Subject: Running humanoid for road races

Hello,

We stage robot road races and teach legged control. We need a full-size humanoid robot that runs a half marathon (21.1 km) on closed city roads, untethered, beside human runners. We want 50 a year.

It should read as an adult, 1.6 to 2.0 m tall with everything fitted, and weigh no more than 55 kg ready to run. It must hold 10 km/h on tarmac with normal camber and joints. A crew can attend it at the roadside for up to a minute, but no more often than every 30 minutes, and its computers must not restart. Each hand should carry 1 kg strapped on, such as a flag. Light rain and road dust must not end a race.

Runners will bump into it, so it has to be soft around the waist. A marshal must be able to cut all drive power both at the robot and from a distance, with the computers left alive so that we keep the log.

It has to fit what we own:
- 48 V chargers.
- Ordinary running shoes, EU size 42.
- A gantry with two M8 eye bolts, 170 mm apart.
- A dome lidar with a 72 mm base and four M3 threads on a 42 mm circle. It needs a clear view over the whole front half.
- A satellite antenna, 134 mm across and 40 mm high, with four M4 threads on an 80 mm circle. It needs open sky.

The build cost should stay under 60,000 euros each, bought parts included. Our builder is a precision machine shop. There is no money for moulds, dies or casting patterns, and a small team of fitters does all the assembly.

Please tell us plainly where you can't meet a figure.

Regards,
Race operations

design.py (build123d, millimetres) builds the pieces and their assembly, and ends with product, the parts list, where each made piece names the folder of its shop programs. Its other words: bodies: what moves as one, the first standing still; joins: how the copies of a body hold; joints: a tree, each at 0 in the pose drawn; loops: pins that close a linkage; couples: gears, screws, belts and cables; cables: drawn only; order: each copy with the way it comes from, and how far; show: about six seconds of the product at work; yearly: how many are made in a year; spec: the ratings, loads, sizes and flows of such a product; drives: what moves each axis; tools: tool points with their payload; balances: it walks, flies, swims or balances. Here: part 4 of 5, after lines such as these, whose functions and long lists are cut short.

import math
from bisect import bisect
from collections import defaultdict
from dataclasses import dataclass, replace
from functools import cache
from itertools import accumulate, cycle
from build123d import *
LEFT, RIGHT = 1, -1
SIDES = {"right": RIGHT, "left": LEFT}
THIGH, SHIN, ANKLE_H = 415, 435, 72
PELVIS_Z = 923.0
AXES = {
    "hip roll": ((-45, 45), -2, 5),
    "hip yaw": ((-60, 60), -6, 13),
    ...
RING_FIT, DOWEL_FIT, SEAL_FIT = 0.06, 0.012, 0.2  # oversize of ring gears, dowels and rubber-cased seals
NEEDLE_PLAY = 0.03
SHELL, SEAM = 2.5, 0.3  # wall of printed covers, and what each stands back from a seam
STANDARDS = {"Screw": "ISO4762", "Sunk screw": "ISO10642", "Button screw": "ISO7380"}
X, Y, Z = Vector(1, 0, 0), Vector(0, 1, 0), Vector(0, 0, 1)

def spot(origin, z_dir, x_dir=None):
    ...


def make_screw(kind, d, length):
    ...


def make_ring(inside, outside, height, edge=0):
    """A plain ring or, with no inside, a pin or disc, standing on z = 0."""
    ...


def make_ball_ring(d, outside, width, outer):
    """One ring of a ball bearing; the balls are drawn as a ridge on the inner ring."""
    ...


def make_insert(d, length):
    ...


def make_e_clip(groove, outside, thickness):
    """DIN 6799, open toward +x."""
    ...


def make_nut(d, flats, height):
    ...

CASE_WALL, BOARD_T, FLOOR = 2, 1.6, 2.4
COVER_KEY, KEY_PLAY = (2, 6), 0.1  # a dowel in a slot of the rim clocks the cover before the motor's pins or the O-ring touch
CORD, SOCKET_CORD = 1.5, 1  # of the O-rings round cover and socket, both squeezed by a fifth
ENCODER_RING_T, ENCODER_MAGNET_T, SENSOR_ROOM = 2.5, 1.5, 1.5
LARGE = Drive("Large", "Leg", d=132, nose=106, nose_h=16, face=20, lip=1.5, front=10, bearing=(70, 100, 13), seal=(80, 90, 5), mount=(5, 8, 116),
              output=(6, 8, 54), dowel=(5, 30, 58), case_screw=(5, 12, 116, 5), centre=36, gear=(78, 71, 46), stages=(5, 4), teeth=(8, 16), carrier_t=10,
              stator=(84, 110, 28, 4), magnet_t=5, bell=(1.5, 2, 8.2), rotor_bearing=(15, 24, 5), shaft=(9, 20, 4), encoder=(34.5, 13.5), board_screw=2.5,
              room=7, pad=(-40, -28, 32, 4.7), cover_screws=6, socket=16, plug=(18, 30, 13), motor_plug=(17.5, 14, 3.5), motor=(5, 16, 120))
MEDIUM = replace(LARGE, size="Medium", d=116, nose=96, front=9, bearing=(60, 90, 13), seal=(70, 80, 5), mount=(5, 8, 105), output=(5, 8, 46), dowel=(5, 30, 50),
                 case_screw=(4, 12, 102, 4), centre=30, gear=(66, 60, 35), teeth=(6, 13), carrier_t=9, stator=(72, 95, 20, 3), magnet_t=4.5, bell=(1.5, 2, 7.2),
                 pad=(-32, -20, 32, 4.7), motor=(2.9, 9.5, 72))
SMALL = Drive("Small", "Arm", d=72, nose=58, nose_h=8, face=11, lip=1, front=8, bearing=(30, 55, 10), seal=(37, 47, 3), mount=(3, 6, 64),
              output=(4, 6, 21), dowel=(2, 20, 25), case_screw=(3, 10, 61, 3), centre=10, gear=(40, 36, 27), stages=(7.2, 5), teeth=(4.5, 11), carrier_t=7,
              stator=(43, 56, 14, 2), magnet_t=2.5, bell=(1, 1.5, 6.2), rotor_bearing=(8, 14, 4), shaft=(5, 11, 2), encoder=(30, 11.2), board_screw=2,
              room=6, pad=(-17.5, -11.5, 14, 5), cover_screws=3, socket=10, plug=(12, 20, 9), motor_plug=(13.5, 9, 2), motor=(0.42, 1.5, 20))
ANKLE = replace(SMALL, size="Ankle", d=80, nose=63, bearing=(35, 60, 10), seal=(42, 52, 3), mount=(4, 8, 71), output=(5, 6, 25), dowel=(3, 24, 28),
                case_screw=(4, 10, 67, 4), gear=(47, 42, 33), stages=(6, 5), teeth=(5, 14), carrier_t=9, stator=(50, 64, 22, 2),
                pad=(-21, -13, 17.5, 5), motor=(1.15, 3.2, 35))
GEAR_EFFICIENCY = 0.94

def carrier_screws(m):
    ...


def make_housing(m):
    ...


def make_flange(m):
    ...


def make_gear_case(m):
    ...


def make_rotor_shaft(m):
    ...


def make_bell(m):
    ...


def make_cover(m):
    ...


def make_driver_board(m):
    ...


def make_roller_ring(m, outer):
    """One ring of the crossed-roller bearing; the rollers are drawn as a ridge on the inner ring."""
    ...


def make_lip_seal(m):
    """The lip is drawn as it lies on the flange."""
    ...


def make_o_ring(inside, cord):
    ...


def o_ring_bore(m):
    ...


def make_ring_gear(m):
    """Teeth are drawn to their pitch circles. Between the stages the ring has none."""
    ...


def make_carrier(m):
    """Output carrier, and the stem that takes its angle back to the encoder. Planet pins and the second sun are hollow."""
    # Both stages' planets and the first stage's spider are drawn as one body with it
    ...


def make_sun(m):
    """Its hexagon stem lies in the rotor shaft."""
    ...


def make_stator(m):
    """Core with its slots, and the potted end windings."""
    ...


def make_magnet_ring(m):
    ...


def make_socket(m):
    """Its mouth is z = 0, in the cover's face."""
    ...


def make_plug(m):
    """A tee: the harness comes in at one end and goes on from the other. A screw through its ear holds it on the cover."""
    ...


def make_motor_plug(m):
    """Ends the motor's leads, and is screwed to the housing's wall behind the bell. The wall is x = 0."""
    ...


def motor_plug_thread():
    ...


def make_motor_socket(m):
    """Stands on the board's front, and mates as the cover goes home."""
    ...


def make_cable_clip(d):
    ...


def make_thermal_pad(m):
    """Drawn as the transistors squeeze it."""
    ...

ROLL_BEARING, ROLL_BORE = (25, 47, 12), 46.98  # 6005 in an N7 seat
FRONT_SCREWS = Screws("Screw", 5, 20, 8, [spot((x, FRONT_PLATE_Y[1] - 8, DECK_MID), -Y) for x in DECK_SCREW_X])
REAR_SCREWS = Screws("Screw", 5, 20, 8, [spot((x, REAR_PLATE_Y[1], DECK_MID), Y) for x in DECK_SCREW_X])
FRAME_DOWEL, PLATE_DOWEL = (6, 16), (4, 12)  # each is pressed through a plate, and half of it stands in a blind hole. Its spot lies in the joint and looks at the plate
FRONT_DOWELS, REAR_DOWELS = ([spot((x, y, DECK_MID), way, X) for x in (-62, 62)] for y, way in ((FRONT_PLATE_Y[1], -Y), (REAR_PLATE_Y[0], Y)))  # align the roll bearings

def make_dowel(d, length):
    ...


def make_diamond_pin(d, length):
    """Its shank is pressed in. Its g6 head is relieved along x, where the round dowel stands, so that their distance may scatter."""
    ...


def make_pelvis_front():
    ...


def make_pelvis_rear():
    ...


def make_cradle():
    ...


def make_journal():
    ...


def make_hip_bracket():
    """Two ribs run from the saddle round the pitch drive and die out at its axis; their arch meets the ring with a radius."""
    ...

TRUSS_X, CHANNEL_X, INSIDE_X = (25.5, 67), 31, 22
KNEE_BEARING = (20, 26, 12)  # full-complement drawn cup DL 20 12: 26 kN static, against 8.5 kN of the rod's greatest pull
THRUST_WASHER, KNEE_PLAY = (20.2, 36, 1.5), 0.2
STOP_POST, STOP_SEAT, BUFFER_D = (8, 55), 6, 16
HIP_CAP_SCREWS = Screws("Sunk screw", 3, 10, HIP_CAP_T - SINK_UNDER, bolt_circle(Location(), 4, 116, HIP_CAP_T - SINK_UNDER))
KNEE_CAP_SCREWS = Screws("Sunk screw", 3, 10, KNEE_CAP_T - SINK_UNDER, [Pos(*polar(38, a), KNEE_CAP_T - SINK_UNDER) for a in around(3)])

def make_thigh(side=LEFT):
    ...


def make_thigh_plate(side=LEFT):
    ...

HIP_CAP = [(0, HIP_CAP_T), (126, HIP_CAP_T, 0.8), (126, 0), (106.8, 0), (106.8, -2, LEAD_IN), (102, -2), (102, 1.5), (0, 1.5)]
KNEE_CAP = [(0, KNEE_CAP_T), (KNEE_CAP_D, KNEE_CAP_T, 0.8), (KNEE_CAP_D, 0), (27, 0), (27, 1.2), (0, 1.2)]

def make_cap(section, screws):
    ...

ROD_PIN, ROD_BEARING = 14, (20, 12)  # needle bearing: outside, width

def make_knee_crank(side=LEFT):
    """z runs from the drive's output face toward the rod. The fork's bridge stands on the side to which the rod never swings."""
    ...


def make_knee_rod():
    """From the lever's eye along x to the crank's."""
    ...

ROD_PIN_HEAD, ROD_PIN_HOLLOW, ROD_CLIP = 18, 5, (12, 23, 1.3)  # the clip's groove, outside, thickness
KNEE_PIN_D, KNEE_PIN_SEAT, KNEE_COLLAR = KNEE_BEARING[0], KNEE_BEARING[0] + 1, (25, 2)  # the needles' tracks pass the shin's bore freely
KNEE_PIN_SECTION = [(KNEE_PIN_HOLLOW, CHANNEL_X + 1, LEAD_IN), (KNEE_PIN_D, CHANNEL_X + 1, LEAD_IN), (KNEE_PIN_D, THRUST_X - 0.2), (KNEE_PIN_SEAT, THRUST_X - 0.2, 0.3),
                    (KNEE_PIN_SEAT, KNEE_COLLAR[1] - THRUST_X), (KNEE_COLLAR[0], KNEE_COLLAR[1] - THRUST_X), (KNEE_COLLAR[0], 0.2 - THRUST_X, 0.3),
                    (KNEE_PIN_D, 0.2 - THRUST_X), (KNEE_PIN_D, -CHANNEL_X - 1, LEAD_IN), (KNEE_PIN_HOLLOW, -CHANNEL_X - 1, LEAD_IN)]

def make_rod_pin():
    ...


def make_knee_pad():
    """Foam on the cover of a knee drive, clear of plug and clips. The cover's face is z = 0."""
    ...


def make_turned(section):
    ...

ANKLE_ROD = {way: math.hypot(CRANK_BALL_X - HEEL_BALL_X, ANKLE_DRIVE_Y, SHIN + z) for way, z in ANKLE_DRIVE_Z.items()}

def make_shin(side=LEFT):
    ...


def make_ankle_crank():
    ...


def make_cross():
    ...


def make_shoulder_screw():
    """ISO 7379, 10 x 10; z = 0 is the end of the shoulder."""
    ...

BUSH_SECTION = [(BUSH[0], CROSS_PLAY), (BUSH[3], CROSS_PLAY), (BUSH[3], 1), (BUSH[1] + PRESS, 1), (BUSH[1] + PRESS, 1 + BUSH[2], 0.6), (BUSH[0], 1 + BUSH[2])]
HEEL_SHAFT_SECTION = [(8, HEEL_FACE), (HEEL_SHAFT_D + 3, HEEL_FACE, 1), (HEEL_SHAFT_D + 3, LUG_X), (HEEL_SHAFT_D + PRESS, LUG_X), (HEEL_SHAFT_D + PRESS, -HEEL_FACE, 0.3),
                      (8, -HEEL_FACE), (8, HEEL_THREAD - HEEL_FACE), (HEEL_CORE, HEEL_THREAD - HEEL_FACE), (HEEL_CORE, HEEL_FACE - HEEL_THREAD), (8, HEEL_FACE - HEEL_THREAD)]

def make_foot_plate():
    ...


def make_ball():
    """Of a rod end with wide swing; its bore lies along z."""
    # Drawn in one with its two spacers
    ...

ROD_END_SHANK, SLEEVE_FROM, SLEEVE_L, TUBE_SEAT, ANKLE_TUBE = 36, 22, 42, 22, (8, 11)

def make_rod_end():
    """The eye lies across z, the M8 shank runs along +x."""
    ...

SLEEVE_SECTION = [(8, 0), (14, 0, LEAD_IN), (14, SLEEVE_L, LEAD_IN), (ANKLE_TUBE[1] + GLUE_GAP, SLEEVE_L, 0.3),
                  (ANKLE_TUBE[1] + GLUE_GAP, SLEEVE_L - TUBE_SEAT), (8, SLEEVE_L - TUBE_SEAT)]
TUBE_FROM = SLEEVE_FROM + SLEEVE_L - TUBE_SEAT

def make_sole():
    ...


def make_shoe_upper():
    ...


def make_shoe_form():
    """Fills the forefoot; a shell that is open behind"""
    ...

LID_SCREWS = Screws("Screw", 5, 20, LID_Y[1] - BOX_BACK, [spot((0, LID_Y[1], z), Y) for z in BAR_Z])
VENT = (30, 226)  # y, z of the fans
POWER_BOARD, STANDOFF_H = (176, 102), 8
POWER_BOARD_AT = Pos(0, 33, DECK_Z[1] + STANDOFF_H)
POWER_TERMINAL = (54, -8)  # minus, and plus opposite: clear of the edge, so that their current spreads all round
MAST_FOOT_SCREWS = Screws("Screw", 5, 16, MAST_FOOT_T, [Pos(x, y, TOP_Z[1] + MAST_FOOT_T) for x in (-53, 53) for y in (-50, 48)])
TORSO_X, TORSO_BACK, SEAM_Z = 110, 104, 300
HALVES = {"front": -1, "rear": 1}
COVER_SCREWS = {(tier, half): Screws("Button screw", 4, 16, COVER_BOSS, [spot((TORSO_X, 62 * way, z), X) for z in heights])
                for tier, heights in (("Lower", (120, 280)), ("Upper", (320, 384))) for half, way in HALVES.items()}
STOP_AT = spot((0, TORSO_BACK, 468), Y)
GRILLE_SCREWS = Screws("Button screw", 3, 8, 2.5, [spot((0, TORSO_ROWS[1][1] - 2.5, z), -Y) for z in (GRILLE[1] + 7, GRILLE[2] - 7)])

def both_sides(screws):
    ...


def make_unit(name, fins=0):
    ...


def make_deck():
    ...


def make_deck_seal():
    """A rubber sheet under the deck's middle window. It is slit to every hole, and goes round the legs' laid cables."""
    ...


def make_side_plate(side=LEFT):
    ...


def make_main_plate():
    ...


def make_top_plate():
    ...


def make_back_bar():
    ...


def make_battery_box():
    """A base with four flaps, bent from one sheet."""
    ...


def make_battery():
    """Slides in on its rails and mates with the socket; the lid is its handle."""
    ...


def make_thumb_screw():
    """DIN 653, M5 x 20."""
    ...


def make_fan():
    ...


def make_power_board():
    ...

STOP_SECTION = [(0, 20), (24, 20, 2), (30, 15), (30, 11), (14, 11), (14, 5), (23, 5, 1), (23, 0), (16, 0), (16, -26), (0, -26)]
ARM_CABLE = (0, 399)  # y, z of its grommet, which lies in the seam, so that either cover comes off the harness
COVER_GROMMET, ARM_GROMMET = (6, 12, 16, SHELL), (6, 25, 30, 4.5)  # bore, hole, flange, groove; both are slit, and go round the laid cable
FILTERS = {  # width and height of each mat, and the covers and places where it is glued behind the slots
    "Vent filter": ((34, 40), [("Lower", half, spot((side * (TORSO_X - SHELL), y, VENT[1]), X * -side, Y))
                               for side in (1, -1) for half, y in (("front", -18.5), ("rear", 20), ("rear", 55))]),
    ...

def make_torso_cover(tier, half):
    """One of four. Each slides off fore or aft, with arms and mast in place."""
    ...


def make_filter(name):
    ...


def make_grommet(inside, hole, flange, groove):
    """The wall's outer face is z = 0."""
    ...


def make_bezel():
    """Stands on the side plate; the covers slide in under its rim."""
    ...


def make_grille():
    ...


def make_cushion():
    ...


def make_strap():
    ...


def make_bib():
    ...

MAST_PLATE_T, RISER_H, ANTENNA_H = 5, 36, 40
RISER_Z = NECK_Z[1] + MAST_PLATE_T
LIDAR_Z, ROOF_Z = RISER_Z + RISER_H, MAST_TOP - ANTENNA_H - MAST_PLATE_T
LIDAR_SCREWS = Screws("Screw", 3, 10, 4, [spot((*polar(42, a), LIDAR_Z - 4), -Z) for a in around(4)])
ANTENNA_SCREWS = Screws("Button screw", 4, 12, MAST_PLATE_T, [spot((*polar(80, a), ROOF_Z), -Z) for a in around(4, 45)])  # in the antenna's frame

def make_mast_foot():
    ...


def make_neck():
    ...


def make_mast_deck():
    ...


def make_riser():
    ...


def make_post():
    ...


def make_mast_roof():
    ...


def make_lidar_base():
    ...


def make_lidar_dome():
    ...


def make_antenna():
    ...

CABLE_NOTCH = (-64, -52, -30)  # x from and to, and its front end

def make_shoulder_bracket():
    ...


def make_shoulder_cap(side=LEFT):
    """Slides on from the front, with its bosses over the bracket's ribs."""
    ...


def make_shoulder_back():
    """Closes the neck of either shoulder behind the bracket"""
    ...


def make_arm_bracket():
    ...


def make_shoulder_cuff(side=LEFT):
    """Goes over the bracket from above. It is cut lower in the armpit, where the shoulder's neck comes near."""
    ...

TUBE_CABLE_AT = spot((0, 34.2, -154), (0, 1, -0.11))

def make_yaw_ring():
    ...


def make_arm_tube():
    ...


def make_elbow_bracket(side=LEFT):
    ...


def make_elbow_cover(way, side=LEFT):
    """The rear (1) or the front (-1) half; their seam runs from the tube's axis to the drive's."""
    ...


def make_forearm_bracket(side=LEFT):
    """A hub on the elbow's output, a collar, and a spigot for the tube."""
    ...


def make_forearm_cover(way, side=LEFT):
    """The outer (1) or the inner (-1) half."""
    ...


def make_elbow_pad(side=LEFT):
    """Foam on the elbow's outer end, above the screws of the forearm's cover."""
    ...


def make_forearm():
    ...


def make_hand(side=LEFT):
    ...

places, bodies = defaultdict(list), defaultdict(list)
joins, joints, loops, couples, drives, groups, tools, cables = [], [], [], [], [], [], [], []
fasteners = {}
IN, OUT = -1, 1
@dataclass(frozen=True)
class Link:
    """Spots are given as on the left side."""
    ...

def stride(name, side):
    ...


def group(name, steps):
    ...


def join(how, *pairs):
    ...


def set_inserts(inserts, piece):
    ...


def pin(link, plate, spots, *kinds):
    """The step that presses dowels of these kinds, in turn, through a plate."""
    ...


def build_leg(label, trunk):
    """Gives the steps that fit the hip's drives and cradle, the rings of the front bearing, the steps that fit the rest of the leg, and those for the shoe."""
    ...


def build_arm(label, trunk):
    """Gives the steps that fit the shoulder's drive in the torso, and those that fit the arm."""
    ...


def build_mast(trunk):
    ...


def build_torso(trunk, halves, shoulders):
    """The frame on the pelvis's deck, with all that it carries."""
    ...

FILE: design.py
def dress(trunk, halves):
    """The steps that fit the covers, and those that fit the battery and the cushion."""
    cover = {(tier, half): trunk.put(f"{tier} {half} cover") for tier, half in COVER_SCREWS}
    inserts = [trunk.put("Insert M3", at * Pos(0, 0, -GRILLE_SCREWS.grip)) for at in GRILLE_SCREWS.spots]
    set_inserts(inserts, cover["Lower", "front"])
    fittings = {("Lower", "front"): [trunk.step(inserts, -Y, 12), trunk.step(trunk.put("Chest grille"), -Y, 10), *trunk.screw(GRILLE_SCREWS)],
                ("Upper", "rear"): [trunk.step(trunk.put("Stop button", STOP_AT), Y, 35), trunk.step(trunk.put("Stop button nut", STOP_AT * Pos(0, 0, -SHELL - 8)), -Y, 30),
                                    *(half.step(half.put("Cover grommet", spot((TORSO_X, *ARM_CABLE), X)), -Y, 12) for half in halves.values())]}
    for name, (_, spots) in FILTERS.items():
        for tier, half, at in spots:
            mat = trunk.put(name, at)
            join("glue", (mat, cover[tier, half]))
            fittings.setdefault((tier, half), []).append(trunk.step(mat, Plane(at).z_dir, 15))
    covers = []
    for (tier, half), piece in cover.items():
        fitted = group(f"{tier} {half} cover".lower(), [{"put": [piece]}, *fittings[tier, half]]) if (tier, half) in fittings else piece
        covers += [trunk.step(fitted, Y * HALVES[half], 130), *trunk.screw(both_sides(COVER_SCREWS[tier, half]))]
    cushion, strap, bib = trunk.put("Air cushion"), trunk.put("Strap"), trunk.put("Bib")
    join("tie", (strap, cushion))
    join("glue", (bib, cover["Upper", "front"]))
    return covers, [trunk.step(trunk.put("Battery"), Y, 140), *trunk.screw(LID_SCREWS, "Thumb screw"), {"put": [cushion], "in_place": "wound"},
                    {"put": [strap], "in_place": "tied"}, trunk.step(bib, -Y, 60)]


def build_robot():
    trunk = Link("trunk", Pos(0, 0, PELVIS_Z))
    rear, front = trunk.put("Pelvis rear plate"), trunk.put("Pelvis front plate")
    dowels = ("Frame dowel", "Frame diamond pin")
    halves = {label: Link(trunk.body, trunk.frame, side) for label, side in SIDES.items()}
    hips, supports, legs, shoes = zip(*(build_leg(label, half) for label, half in halves.items()))
    shoulders, arms = zip(*(build_arm(label, half) for label, half in halves.items()))
    facing = group("pelvis front", [{"put": [front]}, pin(trunk, front, FRONT_DOWELS, *dowels), *(trunk.step(pair, Y, 20) for pair in supports)])
    torso, (covers, outfit), mast = build_torso(trunk, halves, shoulders), dress(trunk, halves), build_mast(trunk)
    wire_trunk(trunk, halves)
    seal = trunk.put("Deck seal")
    join("glue", (seal, "Pelvis deck-1"))
    steps = [{"put": [rear]}, pin(trunk, rear, REAR_DOWELS, *dowels), *hips[0], *hips[1], trunk.step(torso, -Y, 200), *trunk.screw(REAR_SCREWS), trunk.step(seal, -Z, 12), trunk.step(facing, -Y, 30), *trunk.screw(FRONT_SCREWS),
             *legs[0], *legs[1], trunk.step(mast, Z, 30), *trunk.screw(MAST_FOOT_SCREWS), *arms[0], *arms[1], *covers, *outfit, *shoes[0], *shoes[1]]
    return [*groups, *steps]


# ---------------------------------------------------------------- Wiring
# Each harness holds its power cores and a CAN FD pair. Clips hold both ends of the legs' loops

# Power cores: 5.3 mm2 to the hip's drives and the knee, 2.5 to the ankles, 1.3 to an arm. As far as the knee, the ankles' cores share its jacket
LEG_HARNESS, KNEE_HARNESS, SHIN_HARNESS, ARM_HARNESS, PHASE_LEAD = 9, 11, 7, 5.5, 0.8
BOARD_TOP = POWER_BOARD_AT.position.Z + BOARD_T


def cable(d, *through, finish="black rubber"):
    cables.append({"d": d, "finish": finish, "through": list(through)})


def wire_motor(m, case):
    """Round the bell to the motor plug, bonded to the housing's wall."""
    # Three flat phase leads and the winding's thermistor pair are drawn as one
    (_, y, pin), bend = m.motor_plug, 3 * PHASE_LEAD
    coil, wall, land = (-math.sqrt((d / 2) ** 2 - y * y) for d in (m.stator[1] - 2, m.bore - 0.2, m.land - 1.2))
    front, back = m.stack_front + m.stator[3] * 0.6, m.motor_plug_z
    cable(PHASE_LEAD, case.via((coil, y, front), -X), case.via((wall + bend, y, front), -X), case.via((wall, y, front - bend), -Z), case.via((wall, y, back + 9), -Z),
          case.via((land, y, back + bend), -Z), case.via((land + bend, y, back), X), case.via((m.pins_x - pin / 2 - 2, y, back), X), finish="copper")


def wire_leg(trunk, cradle, hip, thigh, shin, units, anchors, loop_clip):
    roll, yaw, pitch, knee, upper, lower = units
    raised = stride("hip pitch", trunk.side) / AXES["hip pitch"][0][1]  # the thigh draws the loop forward
    bow = (stride("knee", trunk.side) - stride("knee", LEFT)) * 0.5
    under = BOARD_TOP - BOARD_T
    cable(LEG_HARNESS, trunk.via((8, 67, under), -Z), trunk.via((8, 67, 84), -Z), trunk.via((8, 97, 54), Y), trunk.via((7, 141, 49), (0, 1, -0.15)),
          trunk.via((36, 171, 39.5), (1, 0, -0.25)), roll.lead(trunk.way(-X), IN))
    # From the roll drive to the yaw drive the loop is one wide bow under the cushion, long enough for full roll either way
    cable(LEG_HARNESS, roll.lead(trunk.way(X), OUT), roll.clips[0].via(trunk.way(X)), trunk.via((188, 102, 31), (0, -1, 0.2)),
          yaw.clips[0].via(cradle.way(-X)), yaw.lead(cradle.way(X), IN))
    # Between the trunk's clips and the hip's, both loops hang back far enough for full roll and full yaw together
    cable(LEG_HARNESS, trunk.via((8, 55, under), -Z), trunk.via((8, 55, 78), -Z), trunk.via((6, 87, 43), Y), trunk.via((5, 115, 15), -Z), trunk.via((5.6, 99.5, -29), -Z), anchors[0].via(trunk.way(-Z)),
          trunk.via((10, 132, -78), (0.2, 1, -0.7)), trunk.via((15, 168, -128), -Z), hip.via((-29, 123, -184), (0.35, -1, -0.1)),
          pitch.clips[0].via(hip.way(-Y)), pitch.lead(hip.way(Y), IN))
    cable(KNEE_HARNESS, trunk.via((19, 40, under), -Z), trunk.via((15, 45, 52), (-0.2, 0.3, -1)), trunk.via((7.5, 68, 4), (-0.05, 0.5, -1)), anchors[1].via(trunk.way(-Z)),
          trunk.via((10, 94, -74), (0.1, 0.7, -0.8)), trunk.via((13, 108, -108), (0, 0, -1)), hip.via((-47, 54, -146), (0, -1, 0.2)), hip.via((-40, -6, -127), (0.15, -1, 0)),
          pitch.clips[1].via(hip.way(-Z)), hip.via((-24, -22 - 14 * raised, -228), (0.3, 0.8 - 0.8 * raised, -1)),
          hip.via((26, 120 - 140 * raised, -315), (1, 0.9 - 1.8 * raised, -0.8 * raised)),
          thigh.via((78, 116, -178), X), knee.clips[0].via(thigh.way(-Y)), knee.lead(thigh.way(Y), IN), finish="#2f5f86 rubber")
    cable(SHIN_HARNESS, knee.lead(thigh.way(-Y), OUT), knee.clips[1].via(thigh.way(-Y)), thigh.via((102, -65, -208), (-1, 0.1, -1.2)), thigh.via((54, -42, -268), (-0.5, 0.3, -1)),
          loop_clip.via(thigh.way(-Z)), thigh.via((48 + 1.3 * bow, 22, 30 - THIGH), (0.2, 0.2, -1)), shin.via((56 + bow, -6, -34), (0, -1, -0.7)),
          shin.via((48, -44, -90), (-0.2, 0, -1)), lower.clips[0].via(shin.way(-Z)), lower.lead(shin.way(Z), IN))
    cable(SHIN_HARNESS, lower.lead(shin.way(-Z), OUT), shin.via((37, -58, -209), (-0.3, -1, -0.2)), shin.via((-2, -80, -194), (-1, 0, 0.8)),
          shin.via((-36, -50, -140), (-0.3, 0.5, 1)), upper.lead(shin.way(-Z), IN))


def wire_arm(trunk, shoulder, root, arm, elbow, units):
    pitch, roll, yaw, bend = units
    (y, z), hole, notch = ARM_CABLE, arm.inside(TUBE_CABLE_AT), sum(CABLE_NOTCH[:2]) / 2
    sag = (stride("shoulder pitch", trunk.side) - stride("shoulder pitch", RIGHT)) * 0.8  # the loop hangs lower as the arm comes forward
    cable(ARM_HARNESS, trunk.via((80, 12, BOARD_TOP + 8), (0.1, -1, 0)), trunk.via((85, -28, BOARD_TOP + 8), -Y), trunk.via((85, -47, 130), Z),
          trunk.via((85, -48, 404), Z), trunk.via((52, -48, 439), -X), trunk.via((31, -29, 439), Y), pitch.lead(trunk.way(-Y), IN))
    cable(ARM_HARNESS, pitch.lead(trunk.way(Y), OUT), trunk.via((31, 29, 439), Y), trunk.via((52, 51, 438), (1, 0.2, -0.1)), trunk.via((80, 38, 410), (0.1, -1, -0.6)), trunk.via((84, 20, 402), (0.3, -1, -0.2)),
          trunk.via((TORSO_X - 4, y, z), X), trunk.via((TORSO_X + 2, y, z), X), trunk.via((131, 8, 372), (0, 0.5, -1)), trunk.via((146, 46 + sag / 2, 356 - sag), (0.7, 1, 0.2)),
          shoulder.via((-40, 8, -84), (-0.2, -0.6, 1)), shoulder.via((notch, -20, -40), (0.2, -0.3, 1)), shoulder.via((-38, -39, -21), (1, -0.4, 0.1)),
          roll.lead(shoulder.way(-X), IN, aside=3))
    # This loop hangs under the upper arm, long enough to wind half round it either way with the arm fully raised
    cable(ARM_HARNESS, roll.lead(shoulder.way(-X), OUT, aside=-3), shoulder.via((-40, -39, -14), (-1, 0.4, 0)), shoulder.via((-59, -16, -21), (-0.2, 1, -0.8)),
          shoulder.via((notch, -4, -42), (0, 0.4, -1)), root.via((-73, 5, -87), (0, -0.7, -1)), root.via((-59, 4, -215), (0.15, 1, -0.1)),
          arm.via((-4, 67, -182), (0.3, -0.15, 1)), hole.via((0, 0, 4), -Z), hole.via((0, 0, -24), -Z), yaw.lead(arm.way(X), IN, straight=True))
    cable(ARM_HARNESS, yaw.lead(arm.way(-X), OUT, straight=True), elbow.via((-6, 6, 60), (0, 0.1, -1)), elbow.via((-10, 10, 38), (-0.5, 0.3, -1)),
          elbow.via((-28, 16, 24), (-1, 0.05, -0.35)), elbow.via((-44, 10.5, 19.5), (-1, -1.05, -0.25)), bend.lead(elbow.way(Y), IN))


def wire_trunk(trunk, halves):
    at, top, edge = trunk.via, BOARD_TOP, POWER_BOARD_AT.position.Y - POWER_BOARD[1] / 2 + 6
    x, y, over = POWER_TERMINAL[0], POWER_BOARD_AT.position.Y + POWER_TERMINAL[1], top + 34
    # Battery to contactor and board; battery's return; its gauge and its bridge
    cable(8, at((-10, -42, 279), -Y), at((-22, -86, 244), -Z), at((-50, -106, 160), -Z), at((-54, -77, 128), Y), at((-54, -74, 128), Y), finish="#c0281e rubber")
    cable(8, at((-x, -34, over), Y), at((-x, y - 26, over), Y), at((-x, y, over - 26), -Z), finish="#c0281e rubber")
    cable(8, at((10, -42, 279), -Y), at((18, -86, 244), -Z), at((24, -102, 168), -Z), at((24.5, -70, over), Y), at((24.5, -36, over), Y),
          at((x - 12, y - 24, over), (0.7, 1, 0)), at((x, y, over - 26), -Z))
    cable(4, at((0, -42, 279), -Y), at((-2, -80, 248), -Z), at((-20, -90, 150), -Z), at((-24, -60, top + 6), Y), at((-24, edge, top + 6), Y))
    # Contactor's coil and sense lead, auxiliary battery, computers and sensors
    cable(3, at((-40, -34, top + 5), Y), at((-40, edge, top + 5), Y))
    cable(4, at((46, -32, top + 5), Y), at((46, edge, top + 5), Y))
    cable(8, at((6, -50, 162), -Z), at((6, -50, 160), -Z), at((4, -25, 135), Y), at((2, 0, top + 8), -Z))
    cable(6, at((45, -55, 254), Z), at((45, -55, 304), Z))
    cable(3, at((-8, -54, 112), Z), at((-8, -54, 162), Z))
    cable(3.5, at((40, -80, 467), -Z), at((40, -66, 412), -Z))
    cable(5, at((0, 0, LIDAR_Z), -Z), at((0, 0, 490), -Z), at((0, -50, 412), -Z))
    cable(3, at((0, 44, ROOF_Z + MAST_PLATE_T), -Z), at((0, 47, RISER_Z + 34), -Z), at((0, 35, RISER_Z + 22), -Y), at((0, 14, RISER_Z), -Z), at((-8, 12, 490), -Z),
          at((-14, -50, 412), -Z))
    cable(3, at((0, 78, 468), -Y), at((-30, 62, 464), -X), at((-82, 64, 420), -Z), at((-85, 51, 383), -Z))
    cable(5, at((78, 66, 150), -X), at((76, 66, 150), -X), at((60, 66, 134), -Z), at((60, 66, top + 10), -Z))  # braking resistor
    cable(3, at((78, 66, 172), -X), at((70, 66, 172), -X), at((54, 50, 148), (0, -0.5, -1)), at((55, 38, top + 8), -Z))  # its thermal switch
    for half, d in zip(halves.values(), (4, 5)):  # radio stop, converter and the fans
        cable(d, half.via((84, 51, 287), -Z), half.via((82, 55, 240), -Z), half.via((80, 50, 180), -Z), half.via((72, 50, top + 10), -Z))
        cable(2, half.via((84, 30, VENT[1] - 20), -Z), half.via((78, 32, top + 8), -Z))


order = build_robot()


def copies(name, piece):
    return [at * piece for at in places[name]]


if __name__ == "__main__":
    assembly = Compound(children=[
        *copies("Large housing", make_housing(LARGE)),  # Large housing
        *copies("Large lip seal", make_lip_seal(LARGE)),  # Large lip seal
        *copies("Large roller bearing outer ring", make_roller_ring(LARGE, outer=True)),  # Large roller bearing outer ring
        *copies("Large roller bearing inner ring", make_roller_ring(LARGE, outer=False)),  # Large roller bearing inner ring
        *copies("Large output flange", make_flange(LARGE)),  # Large output flange
        *copies("Large gear case", make_gear_case(LARGE)),  # Large gear case
        *copies("Large ring gear", make_ring_gear(LARGE)),  # Large ring gear
        *copies("Large planet carrier", make_carrier(LARGE)),  # Large planet carrier
        *copies("Large sun", make_sun(LARGE)),  # Large sun
        *copies("Large stator", make_stator(LARGE)),  # Large stator
        *copies("Large magnet ring", make_magnet_ring(LARGE)),  # Large magnet ring
        *copies("Large rotor bell", make_bell(LARGE)),  # Large rotor bell
        *copies("Large rotor shaft", make_rotor_shaft(LARGE)),  # Large rotor shaft
        *copies("Large driver board", make_driver_board(LARGE)),  # Large driver board
        *copies("Large thermal pad", make_thermal_pad(LARGE)),  # Large thermal pad
        *copies("Large O-ring", make_o_ring(o_ring_bore(LARGE), CORD)),  # Large O-ring
        *copies("Large cover", make_cover(LARGE)),  # Large cover
        *copies("Medium housing", make_housing(MEDIUM)),  # Medium housing
        *copies("Medium lip seal", make_lip_seal(MEDIUM)),  # Medium lip seal
        *copies("Medium roller bearing outer ring", make_roller_ring(MEDIUM, outer=True)),  # Medium roller bearing outer ring
        *copies("Medium roller bearing inner ring", make_roller_ring(MEDIUM, outer=False)),  # Medium roller bearing inner ring
        *copies("Medium output flange", make_flange(MEDIUM)),  # Medium output flange
        *copies("Medium gear case", make_gear_case(MEDIUM)),  # Medium gear case
        *copies("Medium ring gear", make_ring_gear(MEDIUM)),  # Medium ring gear
        *copies("Medium planet carrier", make_carrier(MEDIUM)),  # Medium planet carrier
        *copies("Medium sun", make_sun(MEDIUM)),  # Medium sun
        *copies("Medium stator", make_stator(MEDIUM)),  # Medium stator
        *copies("Medium magnet ring", make_magnet_ring(MEDIUM)),  # Medium magnet ring
        *copies("Medium rotor bell", make_bell(MEDIUM)),  # Medium rotor bell
        *copies("Medium rotor shaft", make_rotor_shaft(MEDIUM)),  # Medium rotor shaft
        *copies("Medium driver board", make_driver_board(MEDIUM)),  # Medium driver board
        *copies("Medium thermal pad", make_thermal_pad(MEDIUM)),  # Medium thermal pad
        *copies("Medium O-ring", make_o_ring(o_ring_bore(MEDIUM), CORD)),  # Medium O-ring
        *copies("Medium cover", make_cover(MEDIUM)),  # Medium cover
        *copies("Ankle housing", make_housing(ANKLE)),  # Ankle housing
        *copies("Ankle lip seal", make_lip_seal(ANKLE)),  # Ankle lip seal
        *copies("Ankle roller bearing outer ring", make_roller_ring(ANKLE, outer=True)),  # Ankle roller bearing outer ring
        *copies("Ankle roller bearing inner ring", make_roller_ring(ANKLE, outer=False)),  # Ankle roller bearing inner ring
        *copies("Ankle output flange", make_flange(ANKLE)),  # Ankle output flange
        *copies("Ankle gear case", make_gear_case(ANKLE)),  # Ankle gear case
        *copies("Ankle ring gear", make_ring_gear(ANKLE)),  # Ankle ring gear
        *copies("Ankle planet carrier", make_carrier(ANKLE)),  # Ankle planet carrier
        *copies("Ankle sun", make_sun(ANKLE)),  # Ankle sun
        *copies("Ankle stator", make_stator(ANKLE)),  # Ankle stator
        *copies("Ankle magnet ring", make_magnet_ring(ANKLE)),  # Ankle magnet ring
        *copies("Ankle rotor bell", make_bell(ANKLE)),  # Ankle rotor bell
        *copies("Ankle rotor shaft", make_rotor_shaft(ANKLE)),  # Ankle rotor shaft
        *copies("Ankle driver board", make_driver_board(ANKLE)),  # Ankle driver board
        *copies("Ankle thermal pad", make_thermal_pad(ANKLE)),  # Ankle thermal pad
        *copies("Ankle O-ring", make_o_ring(o_ring_bore(ANKLE), CORD)),  # Ankle O-ring
        *copies("Ankle cover", make_cover(ANKLE)),  # Ankle cover
        *copies("Small housing", make_housing(SMALL)),  # Small housing
        *copies("Small lip seal", make_lip_seal(SMALL)),  # Small lip seal
        *copies("Small roller bearing outer ring", make_roller_ring(SMALL, outer=True)),  # Small roller bearing outer ring
        *copies("Small roller bearing inner ring", make_roller_ring(SMALL, outer=False)),  # Small roller bearing inner ring
        *copies("Small output flange", make_flange(SMALL)),  # Small output flange
        *copies("Small gear case", make_gear_case(SMALL)),  # Small gear case
        *copies("Small ring gear", make_ring_gear(SMALL)),  # Small ring gear
        *copies("Small planet carrier", make_carrier(SMALL)),  # Small planet carrier
        *copies("Small sun", make_sun(SMALL)),  # Small sun
        *copies("Small stator", make_stator(SMALL)),  # Small stator
        *copies("Small magnet ring", make_magnet_ring(SMALL)),  # Small magnet ring
        *copies("Small rotor bell", make_bell(SMALL)),  # Small rotor bell
        *copies("Small rotor shaft", make_rotor_shaft(SMALL)),  # Small rotor shaft
        *copies("Small driver board", make_driver_board(SMALL)),  # Small driver board
        *copies("Small thermal pad", make_thermal_pad(SMALL)),  # Small thermal pad
        *copies("Small O-ring", make_o_ring(o_ring_bore(SMALL), CORD)),  # Small O-ring
        *copies("Small cover", make_cover(SMALL)),  # Small cover
        *copies("Leg rotor bearing outer ring", make_ball_ring(*LARGE.rotor_bearing, outer=True)),  # Leg rotor bearing outer ring
        *copies("Leg rotor bearing inner ring", make_ball_ring(*LARGE.rotor_bearing, outer=False)),  # Leg rotor bearing inner ring
        *copies("Leg encoder ring", make_ring(LARGE.shaft[1], LARGE.encoder[0], ENCODER_RING_T)),  # Leg encoder ring
        *copies("Leg encoder magnet", make_ring(0, LARGE.shaft[2] + 2, ENCODER_MAGNET_T, 0.2)),  # Leg encoder magnet
        *copies("Leg dowel", make_ring(0, LARGE.dowel[0] + DOWEL_FIT, LARGE.dowel[1], 0.5)),  # Leg dowel
        *copies("Leg socket O-ring", make_o_ring(LARGE.socket_root, SOCKET_CORD)),  # Leg socket O-ring
        *copies("Leg socket", make_socket(LARGE)),  # Leg socket
        *copies("Leg plug", make_plug(LARGE)),  # Leg plug
        *copies("Leg motor plug", make_motor_plug(MEDIUM)),  # Leg motor plug
        *copies("Leg motor socket", make_motor_socket(MEDIUM)),  # Leg motor socket
        *copies("Ankle dowel", make_ring(0, ANKLE.dowel[0] + DOWEL_FIT, ANKLE.dowel[1], 0.3)),  # Ankle dowel
        *copies("Arm rotor bearing outer ring", make_ball_ring(*SMALL.rotor_bearing, outer=True)),  # Arm rotor bearing outer ring
        *copies("Arm rotor bearing inner ring", make_ball_ring(*SMALL.rotor_bearing, outer=False)),  # Arm rotor bearing inner ring
        *copies("Arm encoder ring", make_ring(SMALL.shaft[1], SMALL.encoder[0], ENCODER_RING_T)),  # Arm encoder ring
        *copies("Arm encoder magnet", make_ring(0, SMALL.shaft[2] + 2, ENCODER_MAGNET_T, 0.2)),  # Arm encoder magnet
        *copies("Arm dowel", make_ring(0, SMALL.dowel[0] + DOWEL_FIT, SMALL.dowel[1], 0.2)),  # Arm dowel
        *copies("Arm socket O-ring", make_o_ring(SMALL.socket_root, SOCKET_CORD)),  # Arm socket O-ring
        *copies("Arm socket", make_socket(SMALL)),  # Arm socket
        *copies("Arm plug", make_plug(SMALL)),  # Arm plug
        *copies("Arm motor plug", make_motor_plug(SMALL)),  # Arm motor plug
        *copies("Arm motor socket", make_motor_socket(SMALL)),  # Arm motor socket
        *copies("Pelvis front plate", make_pelvis_front()),  # Pelvis front plate
        *copies("Pelvis rear plate", make_pelvis_rear()),  # Pelvis rear plate
        *copies("Pelvis deck", make_deck()),  # Pelvis deck
        *copies("Roll cradle", make_cradle()),  # Roll cradle
        *copies("Roll journal", make_journal()),  # Roll journal
        *copies("Roll bearing outer ring", make_ball_ring(*ROLL_BEARING, outer=True)),  # Roll bearing outer ring
        *copies("Roll bearing inner ring", make_ball_ring(*ROLL_BEARING, outer=False)),  # Roll bearing inner ring
        *copies("Hip bracket", make_hip_bracket()),  # Hip bracket
        *copies("Thigh left", make_thigh(LEFT)),  # Thigh left
        *copies("Thigh right", make_thigh(RIGHT)),  # Thigh right
        *copies("Thigh plate left", make_thigh_plate(LEFT)),  # Thigh plate left
        *copies("Thigh plate right", make_thigh_plate(RIGHT)),  # Thigh plate right
        *copies("Shin left", make_shin(LEFT)),  # Shin left
        *copies("Shin right", make_shin(RIGHT)),  # Shin right
        *copies("Hip cap", make_cap(HIP_CAP, HIP_CAP_SCREWS)),  # Hip cap
        *copies("Knee cap", make_cap(KNEE_CAP, KNEE_CAP_SCREWS)),  # Knee cap
        *copies("Knee crank left", make_knee_crank(LEFT)),  # Knee crank left
        *copies("Knee crank right", make_knee_crank(RIGHT)),  # Knee crank right
        *copies("Knee rod", make_knee_rod()),  # Knee rod
        *copies("Rod pin", make_rod_pin()),  # Rod pin
        *copies("Rod pin clip", make_e_clip(*ROD_CLIP)),  # Rod pin clip
        *copies("Frame dowel", make_dowel(*FRAME_DOWEL)),  # Frame dowel
        *copies("Plate dowel", make_dowel(*PLATE_DOWEL)),  # Plate dowel
        *copies("Frame diamond pin", make_diamond_pin(*FRAME_DOWEL)),  # Frame diamond pin
        *copies("Plate diamond pin", make_diamond_pin(*PLATE_DOWEL)),  # Plate diamond pin
        *copies("Cover key", make_dowel(*COVER_KEY)),  # Cover key
        *copies("Cable clip 7", make_cable_clip(SHIN_HARNESS)),  # Cable clip 7
        *copies("Cable clip 9", make_cable_clip(LEG_HARNESS)),  # Cable clip 9
        *copies("Cable clip 11", make_cable_clip(KNEE_HARNESS)),  # Cable clip 11
        *copies("Knee pin", make_turned(KNEE_PIN_SECTION)),  # Knee pin
        *copies("Knee bearing", make_ring(KNEE_PIN_D + NEEDLE_PLAY, KNEE_BEARING[1], KNEE_BEARING[2], 0.4)),  # Knee bearing
        *copies("Thrust washer", make_ring(*THRUST_WASHER)),  # Thrust washer
        *copies("Needle bearing", make_ring(ROD_PIN + NEEDLE_PLAY, ROD_BEARING[0], ROD_BEARING[1], 0.4)),  # Needle bearing
        *copies("Stop post", make_ring(0, *STOP_POST, 0.8)),  # Stop post
        *copies("Stop buffer", make_ring(STOP_POST[0], BUFFER_D, 2 * INSIDE_X, 0.5)),  # Stop buffer
        *copies("Ankle crank", make_ankle_crank()),  # Ankle crank
        *copies("Rod sleeve", make_turned(SLEEVE_SECTION)),  # Rod sleeve
        *copies("Long ankle tube", make_ring(*ANKLE_TUBE, ANKLE_ROD[1] - 2 * TUBE_FROM, 0.4)),  # Long ankle tube
        *copies("Short ankle tube", make_ring(*ANKLE_TUBE, ANKLE_ROD[-1] - 2 * TUBE_FROM, 0.4)),  # Short ankle tube
        *copies("Rod end", make_rod_end()),  # Rod end
        *copies("Rod end ball", make_ball()),  # Rod end ball
        *copies("Rod nut", make_nut(8, 13, 4)),  # Rod nut
        *copies("Ankle cross", make_cross()),  # Ankle cross
        *copies("Heel shaft", make_turned(HEEL_SHAFT_SECTION)),  # Heel shaft
        *copies("Ankle shoulder screw", make_shoulder_screw()),  # Ankle shoulder screw
        *copies("Ankle bush", make_turned(BUSH_SECTION)),  # Ankle bush
        *copies("Foot plate", make_foot_plate()),  # Foot plate
        *copies("Shoe form", make_shoe_form()),  # Shoe form
        *copies("Shoe sole", make_sole()),  # Shoe sole
        *copies("Shoe upper", make_shoe_upper()),  # Shoe upper
        *copies("Side plate left", make_side_plate(LEFT)),  # Side plate left
        *copies("Side plate right", make_side_plate(RIGHT)),  # Side plate right
        *copies("Main plate", make_main_plate()),  # Main plate
        *copies("Top plate", make_top_plate()),  # Top plate
        *copies("Back bar", make_back_bar()),  # Back bar
        *copies("Battery box", make_battery_box()),  # Battery box
        *copies("Power board", make_power_board()),  # Power board
        *copies("Board spacer", make_ring(3.2, 6, STANDOFF_H)),  # Board spacer
        *copies("Lower front cover", make_torso_cover("Lower", "front")),  # Lower front cover
        *copies("Lower rear cover", make_torso_cover("Lower", "rear")),  # Lower rear cover
        *copies("Upper front cover", make_torso_cover("Upper", "front")),  # Upper front cover
        *copies("Upper rear cover", make_torso_cover("Upper", "rear")),  # Upper rear cover
        *copies("Cover grommet", make_grommet(*COVER_GROMMET)),  # Cover grommet
        *copies("Arm grommet", make_grommet(*ARM_GROMMET)),  # Arm grommet
        *copies("Chest grille", make_grille()),  # Chest grille
        *copies("Shoulder bezel", make_bezel()),  # Shoulder bezel
        *copies("Battery", make_battery()),  # Battery
        *copies("Thumb screw", make_thumb_screw()),  # Thumb screw
        *copies("Fan", make_fan()),  # Fan
        *copies("Stop button", make_turned(STOP_SECTION)),  # Stop button
        *copies("Stop button nut", make_nut(16, 24, 8)),  # Stop button nut
        *copies("Air cushion", make_cushion()),  # Air cushion
        *copies("Strap", make_strap()),  # Strap
        *copies("Bib", make_bib()),  # Bib
        *copies("Deck seal", make_deck_seal()),  # Deck seal
        *copies("Knee pad", make_knee_pad()),  # Knee pad
        *copies("Elbow pad left", make_elbow_pad(LEFT)),  # Elbow pad left
        *copies("Elbow pad right", make_elbow_pad(RIGHT)),  # Elbow pad right
        *copies("Vent filter", make_filter("Vent filter")),  # Vent filter
        *copies("Chest filter", make_filter("Chest filter")),  # Chest filter
        *copies("Computer filter", make_filter("Computer filter")),  # Computer filter
        *copies("Back filter", make_filter("Back filter")),  # Back filter
        *copies("Perception computer", make_unit("Perception computer", fins=9)),  # Perception computer
        *copies("Motion computer", make_unit("Motion computer", fins=9)),  # Motion computer
        *copies("Battery socket", make_unit("Battery socket")),  # Battery socket
        *copies("Inertial unit", make_unit("Inertial unit")),  # Inertial unit
        *copies("Contactor", make_unit("Contactor")),  # Contactor
        *copies("Auxiliary battery", make_unit("Auxiliary battery")),  # Auxiliary battery
        *copies("Converter", make_unit("Converter")),  # Converter
        *copies("Braking resistor", make_unit("Braking resistor")),  # Braking resistor
        *copies("Radio stop", make_unit("Radio stop")),  # Radio stop
        *copies("Depth camera", make_unit("Depth camera")),  # Depth camera
        *copies("Mast foot", make_mast_foot()),  # Mast foot
        *copies("Mast neck", make_neck()),  # Mast neck
        *copies("Mast deck", make_mast_deck()),  # Mast deck
        *copies("Lidar riser", make_riser()),  # Lidar riser
        *copies("Mast post", make_post()),  # Mast post
        *copies("Mast roof", make_mast_roof()),  # Mast roof
        *copies("Lidar base", make_lidar_base()),  # Lidar base
        *copies("Lidar dome", make_lidar_dome()),  # Lidar dome
        *copies("Antenna", make_antenna()),  # Antenna
        *copies("Shoulder bracket", make_shoulder_bracket()),  # Shoulder bracket
        *copies("Upper arm bracket", make_arm_bracket()),  # Upper arm bracket
        *copies("Shoulder back", make_shoulder_back()),  # Shoulder back
        *copies("Shoulder cuff left", make_shoulder_cuff(LEFT)),  # Shoulder cuff left
        *copies("Shoulder cuff right", make_shoulder_cuff(RIGHT)),  # Shoulder cuff right
        *copies("Upper arm tube", make_arm_tube()),  # Upper arm tube
        *copies("Yaw ring", make_yaw_ring()),  # Yaw ring
        *copies("Forearm tube", make_forearm()),  # Forearm tube
        *copies("Shoulder cap left", make_shoulder_cap(LEFT)),  # Shoulder cap left
        *copies("Shoulder cap right", make_shoulder_cap(RIGHT)),  # Shoulder cap right
        *copies("Elbow bracket left", make_elbow_bracket(LEFT)),  # Elbow bracket left
        *copies("Elbow bracket right", make_elbow_bracket(RIGHT)),  # Elbow bracket right

        *copies("Elbow cover front left", make_elbow_cover(-1, LEFT)),  # Elbow cover front left
        *copies("Elbow cover front right", make_elbow_cover(-1, RIGHT)),  # Elbow cover front right
        *copies("Elbow cover rear left", make_elbow_cover(1, LEFT)),  # Elbow cover rear left
        *copies("Elbow cover rear right", make_elbow_cover(1, RIGHT)),  # Elbow cover rear right
        *copies("Forearm bracket left", make_forearm_bracket(LEFT)),  # Forearm bracket left
        *copies("Forearm bracket right", make_forearm_bracket(RIGHT)),  # Forearm bracket right
        *copies("Forearm cover outer left", make_forearm_cover(1, LEFT)),  # Forearm cover outer left
        *copies("Forearm cover outer right", make_forearm_cover(1, RIGHT)),  # Forearm cover outer right
        *copies("Forearm cover inner left", make_forearm_cover(-1, LEFT)),  # Forearm cover inner left
        *copies("Forearm cover inner right", make_forearm_cover(-1, RIGHT)),  # Forearm cover inner right
        *copies("Hand left", make_hand(LEFT)),  # Hand left
        *copies("Hand right", make_hand(RIGHT)),  # Hand right
        *copies("Insert M3", make_insert(3, 6)),  # Insert M3
        *copies("Insert M4", make_insert(4, 8)),  # Insert M4
        *copies("Button screw M3x6", make_screw("Button screw", 3, 6)),  # Button screw M3x6
        *copies("Button screw M3x8", make_screw("Button screw", 3, 8)),  # Button screw M3x8
        *copies("Button screw M3x10", make_screw("Button screw", 3, 10)),  # Button screw M3x10
        *copies("Button screw M4x8", make_screw("Button screw", 4, 8)),  # Button screw M4x8
        *copies("Button screw M4x12", make_screw("Button screw", 4, 12)),  # Button screw M4x12
        *copies("Button screw M4x16", make_screw("Button screw", 4, 16)),  # Button screw M4x16
        *copies("Button screw M8x30", make_screw("Button screw", 8, 30)),  # Button screw M8x30
        *copies("Screw M2x6", make_screw("Screw", 2, 6)),  # Screw M2x6
        *copies("Screw M2.5x6", make_screw("Screw", 2.5, 6)),  # Screw M2.5x6
        *copies("Screw M3x8", make_screw("Screw", 3, 8)),  # Screw M3x8
        *copies("Screw M3x10", make_screw("Screw", 3, 10)),  # Screw M3x10
        *copies("Screw M3x12", make_screw("Screw", 3, 12)),  # Screw M3x12
        *copies("Screw M3x16", make_screw("Screw", 3, 16)),  # Screw M3x16
        *copies("Screw M3x25", make_screw("Screw", 3, 25)),  # Screw M3x25
        *copies("Screw M4x10", make_screw("Screw", 4, 10)),  # Screw M4x10
        *copies("Screw M4x12", make_screw("Screw", 4, 12)),  # Screw M4x12
        *copies("Screw M4x16", make_screw("Screw", 4, 16)),  # Screw M4x16
        *copies("Screw M4x20", make_screw("Screw", 4, 20)),  # Screw M4x20
        *copies("Screw M4x25", make_screw("Screw", 4, 25)),  # Screw M4x25
        *copies("Screw M4x75", make_screw("Screw", 4, 75)),  # Screw M4x75
        *copies("Screw M5x12", make_screw("Screw", 5, 12)),  # Screw M5x12
        *copies("Screw M5x16", make_screw("Screw", 5, 16)),  # Screw M5x16
        *copies("Screw M5x20", make_screw("Screw", 5, 20)),  # Screw M5x20
        *copies("Screw M5x25", make_screw("Screw", 5, 25)),  # Screw M5x25
        *copies("Screw M5x35", make_screw("Screw", 5, 35)),  # Screw M5x35
        *copies("Screw M6x35", make_screw("Screw", 6, 35)),  # Screw M6x35
        *copies("Sunk screw M3x8", make_screw("Sunk screw", 3, 8)),  # Sunk screw M3x8
        *copies("Sunk screw M3x10", make_screw("Sunk screw", 3, 10)),  # Sunk screw M3x10
        *copies("Sunk screw M4x12", make_screw("Sunk screw", 4, 12)),  # Sunk screw M4x12
        *copies("Sunk screw M4x20", make_screw("Sunk screw", 4, 20)),  # Sunk screw M4x20
        *copies("Sunk screw M6x35", make_screw("Sunk screw", 6, 35)),  # Sunk screw M6x35
    ])

# ---------------------------------------------------------------- Product

ALLOY, WHITE, BLACK = "aluminium 7075-T6", "white paint", "black anodised"


def made(name, material, finish, screws=()):
    return {name: {"folder": name.lower().replace(" ", "_"), "material": material, "finish": finish, **({"threads": list(screws)} if screws else {})}}


def pair(name, material, finish):
    return {**made(f"{name} left", material, finish), **made(f"{name} right", material, finish)}


def bought(name, what, material=None, finish=None, grams=None, **more):
    facts = {"bought": what, "material": material, "finish": finish, "grams": grams, **more}
    return {name: {key: value for key, value in facts.items() if value}}


def rings(name, what, finish="steel"):
    return {**bought(f"{name} outer ring", what, "steel", finish), **bought(f"{name} inner ring", what, "steel", finish)}


def thread(male, d, pitch, start, end):
    return [{"male": male, "d": d, "pitch": pitch, "from": start, "to": end}]


def drive_pieces(m, stator, magnets, gears, rollers):
    """The numbers are masses in grams; those of ring gear, carrier and sun are their steel as drawn."""
    size, (rated, peak, amps) = m.size, m.motor
    motor = f"frameless outer-rotor motor {m.stator[1]} x {m.stator[2]}, 48 V, {rated} N m rated, {peak} N m at {amps} A peak"
    reducer = f"two-stage planetary reducer set {m.gear[0]} mm, {m.ratio:g}:1, case-hardened, {round(peak * m.ratio * GEAR_EFFICIENCY)} N m peak"
    bearing = "sealed crossed-roller bearing {} x {} x {}".format(*m.bearing)
    return {**made(f"{size} housing", ALLOY, BLACK), **made(f"{size} cover", ALLOY, BLACK), **made(f"{size} gear case", ALLOY, "aluminium"),
            **made(f"{size} output flange", ALLOY, BLACK), **made(f"{size} rotor bell", ALLOY, "aluminium"),
            **made(f"{size} rotor shaft", "alloy steel 42CrMo4", "blackened steel"), **made(f"{size} driver board", "FR4", "green"),
            **bought(f"{size} stator", motor, "copper", "copper", stator),
            **bought(f"{size} magnet ring", motor, "steel", "nickel", magnets),
            **bought(f"{size} ring gear", reducer, "steel", "steel", gears[0]),
            **bought(f"{size} planet carrier", reducer, "steel", "steel", gears[1], threads=carrier_screws(m).threads(m.carrier_t)),
            **bought(f"{size} sun", reducer, "steel", "steel", gears[2]),
            **bought(f"{size} roller bearing outer ring", bearing, "steel", "steel", rollers // 2),
            **bought(f"{size} roller bearing inner ring", bearing, "steel", "steel", rollers // 2),
            **bought(f"{size} lip seal", f"thin-section shaft seal, made to order, {m.seal[0]} x {m.seal[1]} x {m.seal[2] - 1}", "rubber NBR", "black rubber"),
            **bought(f"{size} O-ring", f"ORING {o_ring_bore(m):g}x{CORD}", "rubber NBR"),
            **bought(f"{size} thermal pad", "thermal gap pad 6 mm, 6 W/mK", "silicone", "#7fa3c4 rubber")}


pieces = {
    **drive_pieces(LARGE, stator=640, magnets=340, gears=(190, 542, 26), rollers=350),
    **drive_pieces(MEDIUM, stator=350, magnets=190, gears=(108, 334, 18), rollers=300),
    **drive_pieces(ANKLE, stator=172, magnets=88, gears=(58, 159, 5), rollers=130),
    **drive_pieces(SMALL, stator=92, magnets=50, gears=(33, 97, 3), rollers=120),
    **rings("Leg rotor bearing", "BEARING 6802"), **rings("Arm rotor bearing", "ball bearing MR148, 8 x 14 x 4"),
    **bought("Leg encoder ring", "nonius encoder ring 34.5 x 20 x 2.5, 32 and 31 pole pairs on a steel back, outer master track with 1.5 mm poles, for the iC-MU150", "steel", "black rubber", 9),
    **bought("Arm encoder ring", "nonius encoder ring 30 x 11 x 2.5, 32 and 31 pole pairs on a steel back, outer master track with 1.28 mm poles, for the iC-MU", "steel", "black rubber", 9),
    **bought("Leg encoder magnet", "MAGNET 6x1.5"), **bought("Arm encoder magnet", "MAGNET 4x1.5"),  # magnetised across their diameter
    **bought("Leg dowel", "hardened dowel pin ISO 8734, 5 m6 x 30", "steel", "steel", 4.6), **bought("Arm dowel", "hardened dowel pin ISO 8734, 2 m6 x 20", "steel", "steel", 0.5),
    **bought("Ankle dowel", "hardened dowel pin ISO 8734, 3 m6 x 24", "steel", "steel", 1.3), **bought("Cover key", "hardened dowel pin ISO 8734, 2 m6 x 6", "steel", "steel", 0.15),
    **bought("Leg socket O-ring", f"ORING {LARGE.socket_root:g}x{SOCKET_CORD}", "rubber NBR"), **bought("Arm socket O-ring", f"ORING {SMALL.socket_root:g}x{SOCKET_CORD}", "rubber NBR"),
    **bought("Leg socket", "keyed through-hole board socket, 2 power + 2 CAN contacts, 60 A, 130 A peak", "PA6", "#d8a800 plastic", 6),
    **bought("Leg plug", "keyed tee plug with screw lock, 2 power + 2 CAN contacts, 60 A, 130 A peak", "PA6", "black plastic", 15),
    **bought("Arm socket", "keyed through-hole board socket, 2 power + 2 CAN contacts, 30 A, 60 A peak", "PA6", "#d8a800 plastic", 2),
    **bought("Arm plug", "keyed tee plug with screw lock, 2 power + 2 CAN contacts, 30 A, 60 A peak", "PA6", "black plastic", 5),
    **bought("Leg motor plug", "blind-mate motor plug, 3 phase + 2 signal contacts, 60 A, 130 A peak", "PA6", "black plastic", 5, threads=motor_plug_thread().threads(7.5)),
    **bought("Leg motor socket", "blind-mate through-hole motor header, 3 phase + 2 signal pins, 60 A, 130 A peak", "brass", "gold", 2),
    **bought("Arm motor plug", "blind-mate motor plug, 3 phase + 2 signal contacts, 20 A, 40 A peak", "PA6", "black plastic", 2, threads=motor_plug_thread().threads(7.5)),
    **bought("Arm motor socket", "blind-mate through-hole motor header, 3 phase + 2 signal pins, 20 A, 40 A peak", "brass", "gold", 1),
    # Pelvis and legs
    **made("Pelvis front plate", ALLOY, "light grey paint"), **made("Pelvis rear plate", ALLOY, WHITE), **made("Pelvis deck", ALLOY, "aluminium"),
    **made("Roll cradle", ALLOY, "light grey paint"), **made("Roll journal", ALLOY, BLACK), **made("Hip bracket", ALLOY, WHITE),
    **rings("Roll bearing", "BEARING 6005", "blackened steel"),
    **pair("Thigh", ALLOY, WHITE), **pair("Thigh plate", ALLOY, WHITE), **pair("Shin", ALLOY, WHITE),
    **made("Hip cap", "aluminium 6061-T6", BLACK), **made("Knee cap", "aluminium 6061-T6", BLACK),
    **pair("Knee crank", ALLOY, "aluminium"), **made("Knee rod", ALLOY, "aluminium"),
    **made("Rod pin", "bearing steel 100Cr6", "steel"), **made("Knee pin", "bearing steel 100Cr6", "steel"),
    **bought("Rod pin clip", "DIN6799 12"),
    **bought("Frame dowel", "hardened dowel pin ISO 8734, 6 m6 x 16", "steel", "steel", 3.5), **bought("Plate dowel", "hardened dowel pin ISO 8734, 4 m6 x 12", "steel", "steel", 1.2),
    **bought("Frame diamond pin", "hardened diamond locating pin, shank 6 m6, head 6 g6, 16 long", "steel", "steel", 2.8),
    **bought("Plate diamond pin", "hardened diamond locating pin, shank 4 m6, head 4 g6, 12 long", "steel", "steel", 0.9),
    **{name: facts for d in (SHIN_HARNESS, LEG_HARNESS, KNEE_HARNESS) for name, facts in bought(f"Cable clip {d}", f"nylon P-clip for {d} mm cable", "PA6", "black plastic", 1).items()},
    **bought("Knee bearing", "full-complement needle bearing DL2012, 20 x 26 x 12", "steel", "steel", 16),
    **bought("Thrust washer", "PTFE-lined thrust washer 20 x 36 x 1.5", "bronze", "bronze", 8),
    **bought("Needle bearing", "full-complement needle bearing HN1412, 14 x 20 x 12", "steel", "steel", 12),
    **bought("Stop post", "hardened dowel pin ISO 8734, 8 x 55", "steel", "steel", 22),
    **bought("Stop buffer", "polyurethane buffer sleeve 8 x 16 x 44, 90 Shore A", "TPU", "black rubber", 8),
    **made("Ankle crank", ALLOY, BLACK), **made("Rod sleeve", ALLOY, BLACK),
    **bought("Long ankle tube", "pultruded carbon tube 11 x 8, cut to length", "carbon fibre", "black plastic", 19),
    **bought("Short ankle tube", "pultruded carbon tube 11 x 8, cut to length", "carbon fibre", "black plastic", 13),
    **bought("Rod end", "wide-swing rod end M8, bore 8", "steel", "blackened steel", 22, threads=thread(True, 8, 1.25, [14, 0, 0], [ROD_END_SHANK, 0, 0])),
    **bought("Rod end ball", "wide-swing rod end M8, bore 8", "steel", "chrome", 18), **bought("Rod nut", "ISO4035 M8"),
    **made("Ankle cross", "alloy steel 42CrMo4", "blackened steel"), **made("Heel shaft", "alloy steel 42CrMo4", "blackened steel"),
    **bought("Ankle shoulder screw", "shoulder screw ISO 7379 10 x 10, M8", "steel", "blackened steel", 20, threads=thread(True, 8, 1.25, [0, 0, 0], [0, 0, -13])),
    **bought("Ankle bush", "flanged PTFE-lined bronze bush 10 x 12 x 10", "bronze", "bronze", 3),
    **made("Foot plate", ALLOY, BLACK), **made("Shoe form", "PA12", "black plastic"),
    **bought("Shoe sole", "running shoe, size 42", "foam", "white foam", 170), **bought("Shoe upper", "running shoe, size 42", "fabric", "black fabric", 70),
    # Torso
    **pair("Side plate", ALLOY, "aluminium"), **made("Main plate", ALLOY, BLACK), **made("Top plate", ALLOY, "aluminium"), **made("Back bar", ALLOY, "aluminium"),
    **made("Battery box", "aluminium 5052-H32", "aluminium"), **made("Power board", "FR4", "green"),
    **made("Lower front cover", "PA12", WHITE), **made("Lower rear cover", "PA12", WHITE), **made("Upper front cover", "PA12", WHITE), **made("Upper rear cover", "PA12", WHITE),
    **made("Chest grille", "PA12", "black plastic"), **made("Shoulder bezel", "PA12", "black plastic"),
    **bought("Cover grommet", "split rubber grommet, hole 12, wall 2.5", "rubber NBR", "black rubber", 1), **bought("Arm grommet", "split rubber grommet, hole 25, wall 4.5", "rubber NBR", "black rubber", 4),
    **bought("Battery", "lithium-ion pack 13S4P of 21700 power cells, 48 V 20 Ah, 240 A peak, cased, with on/off button, protection board with CAN gauge, 100 A fuse and thermistor", "ABS", "black plastic", 4700),
    **bought("Thumb screw", "knurled screw DIN 653 M5 x 20", "steel", "blackened steel", 12, threads=thread(True, 5, 0.8, [0, 0, 0], [0, 0, -20])),
    **bought("Battery socket", "blind-mate battery socket, 2 x 150 A, 300 A peak, + 4 signal contacts that mate last", "PA6", "black plastic", 45),
    **bought("Perception computer", "embedded AI computer, 550 TOPS, 24 V 120 W, with heat sink and fan", "aluminium", "dark grey paint", 900),
    **bought("Motion computer", "real-time computer with 12 CAN FD ports and 24 V inputs and outputs, 24 V 35 W, with heat sink", "aluminium", "dark grey paint", 480),
    **bought("Inertial unit", "inertial measurement unit, 24 V 1 W", "aluminium", "#d9731a paint", 35),
    **bought("Contactor", "sealed DC contactor 100 A, 300 A peak, 24 V coil, with precharge relay and resistor", "PA6", "black plastic", 190),
    **bought("Auxiliary battery", "lithium pack 6S, 22 V 1.5 Ah, with charger, off timer, protection board, fuse and thermistor", "ABS", "#1f4f9c plastic", 230),
    **bought("Converter", "DC/DC converter 48 V to 24 V, 240 W", "aluminium", "aluminium", 240),
    **bought("Radio stop", "radio emergency-stop receiver with stop and start relays, 24 V 2 W", "ABS", "#d8a800 plastic", 110),
    **bought("Braking resistor", "aluminium-cased wirewound resistor 1 ohm, 50 W, 500 J a pulse, with a thermal switch that breaks at 90 C", "aluminium", "gold", 32),
    **bought("Depth camera", "stereo depth camera, USB 3, 5 V 3 W", "aluminium", "black plastic", 115),
    **bought("Fan", "fan 40 x 20, 24 V 3 W", "PBT-GF30", "black plastic", 30), **bought("Board spacer", "spacer 3.2 x 6 x 8", "PA6", "white plastic", 1),
    **bought("Stop button", "emergency stop button 16 mm, break contact 24 V 3 A", "PA6", "#c0281e plastic", 22, threads=thread(True, 16, 1, [0, 0, 0], [0, 0, -26])),
    **bought("Stop button nut", "ISO4035 M16x1"),
    **bought("Air cushion", "inflatable tube cushion 78 mm, coated nylon", "fabric", "#1b9fdc fabric", 320),
    **bought("Strap", "webbing strap 25 mm with hook-and-loop closure", "fabric", "#b5e334 fabric", 25),
    **bought("Bib", "self-adhesive race bib", "fabric", "white fabric", 8),
    **bought("Deck seal", "self-adhesive rubber sheet 2 mm, knife-cut, slit to each hole", "rubber NBR", "black rubber", 12),
    **bought("Knee pad", "self-adhesive closed-cell foam 20 mm, knife-cut", "foam", "white foam", 15),
    **bought("Elbow pad left", "self-adhesive closed-cell foam disc 44 x 12", "foam", "white foam", 2),
    **bought("Elbow pad right", "self-adhesive closed-cell foam disc 44 x 12", "foam", "white foam", 2),
    **bought("Vent filter", "coarse filter mat 5 mm, cut to 34 x 40", "fabric", "black fabric", 0.3),
    **bought("Chest filter", "coarse filter mat 5 mm, cut to 72 x 108", "fabric", "black fabric", 1.6),
    **bought("Computer filter", "coarse filter mat 5 mm, cut to 64 x 88", "fabric", "black fabric", 1.1),
    **bought("Back filter", "coarse filter mat 5 mm, cut to 56 x 48", "fabric", "black fabric", 0.5),
    # Mast
    **made("Mast foot", "aluminium 6061-T6", BLACK), **made("Mast neck", "aluminium 6061-T6", BLACK), **made("Mast deck", "aluminium 6061-T6", BLACK),
    **made("Lidar riser", "aluminium 6061-T6", BLACK), **made("Mast post", "aluminium 6061-T6", BLACK), **made("Mast roof", "aluminium 6061-T6", BLACK),
    **bought("Lidar base", "360-degree dome lidar, 24 V 8 W", "aluminium", "aluminium", 200, threads=LIDAR_SCREWS.threads(8)),
    **bought("Lidar dome", "360-degree dome lidar, 24 V 8 W", "PC", "#141c3c plastic", 65),
    **bought("Antenna", "multi-band RTK satellite antenna, 5 V 0.2 W", "ASA", "#10131f plastic", 280, threads=ANTENNA_SCREWS.threads(9)),
    # Arms
    **made("Shoulder bracket", ALLOY, "aluminium"), **pair("Shoulder cap", "PA12", WHITE), **made("Shoulder back", "PA12", WHITE), **pair("Shoulder cuff", "PA12", WHITE),
    **made("Upper arm bracket", ALLOY, WHITE), **made("Yaw ring", ALLOY, "aluminium"), **made("Upper arm tube", "aluminium 6061-T6", BLACK),
    **pair("Elbow bracket", ALLOY, "aluminium"), **pair("Elbow cover front", "PA12", WHITE), **pair("Elbow cover rear", "PA12", WHITE),
    **pair("Forearm bracket", ALLOY, WHITE), **pair("Forearm cover outer", "PA12", WHITE), **pair("Forearm cover inner", "PA12", WHITE),
    **made("Forearm tube", "aluminium 6061-T6", BLACK), **pair("Hand", "PA12", "black plastic"),
    **bought("Insert M3", "INSERT M3x6"), **bought("Insert M4", "INSERT M4x8"),
    **{name: {"bought": f"{STANDARDS[screws.kind]} M{screws.d}x{screws.length}"} for name, screws in fasteners.items()},
}


def running(lead, trail, phase):
    legs = {"reach": ((52, 30, -5), (-24, 48, 32)), "pass": ((22, 42, -20), (34, 112, 14))}[phase]
    arms = {"reach": ((-45, 70), (35, 115)), "pass": ((-8, 90), (-4, 92))}[phase]
    angles = {}
    for label, leg, arm, sway in zip((lead, trail), legs, arms, (-1, 1)):
        names = ("hip pitch", "knee", "ankle pitch", "shoulder pitch", "elbow", "hip roll", "hip yaw", "ankle roll", "shoulder roll", "shoulder yaw")
        values = (*leg, *arm, 3 + 3 * sway, 5 * sway, -3 * sway, 24 + 4 * sway, 5 - 12 * sway)
        angles.update({f"{label} {name}": value - stride(name, SIDES[label]) for name, value in zip(names, values)})
    return {"move": angles, "seconds": 0.7}


GAIT = [running(*legs, phase) for legs in (("right", "left"), ("left", "right")) for phase in ("reach", "pass")]
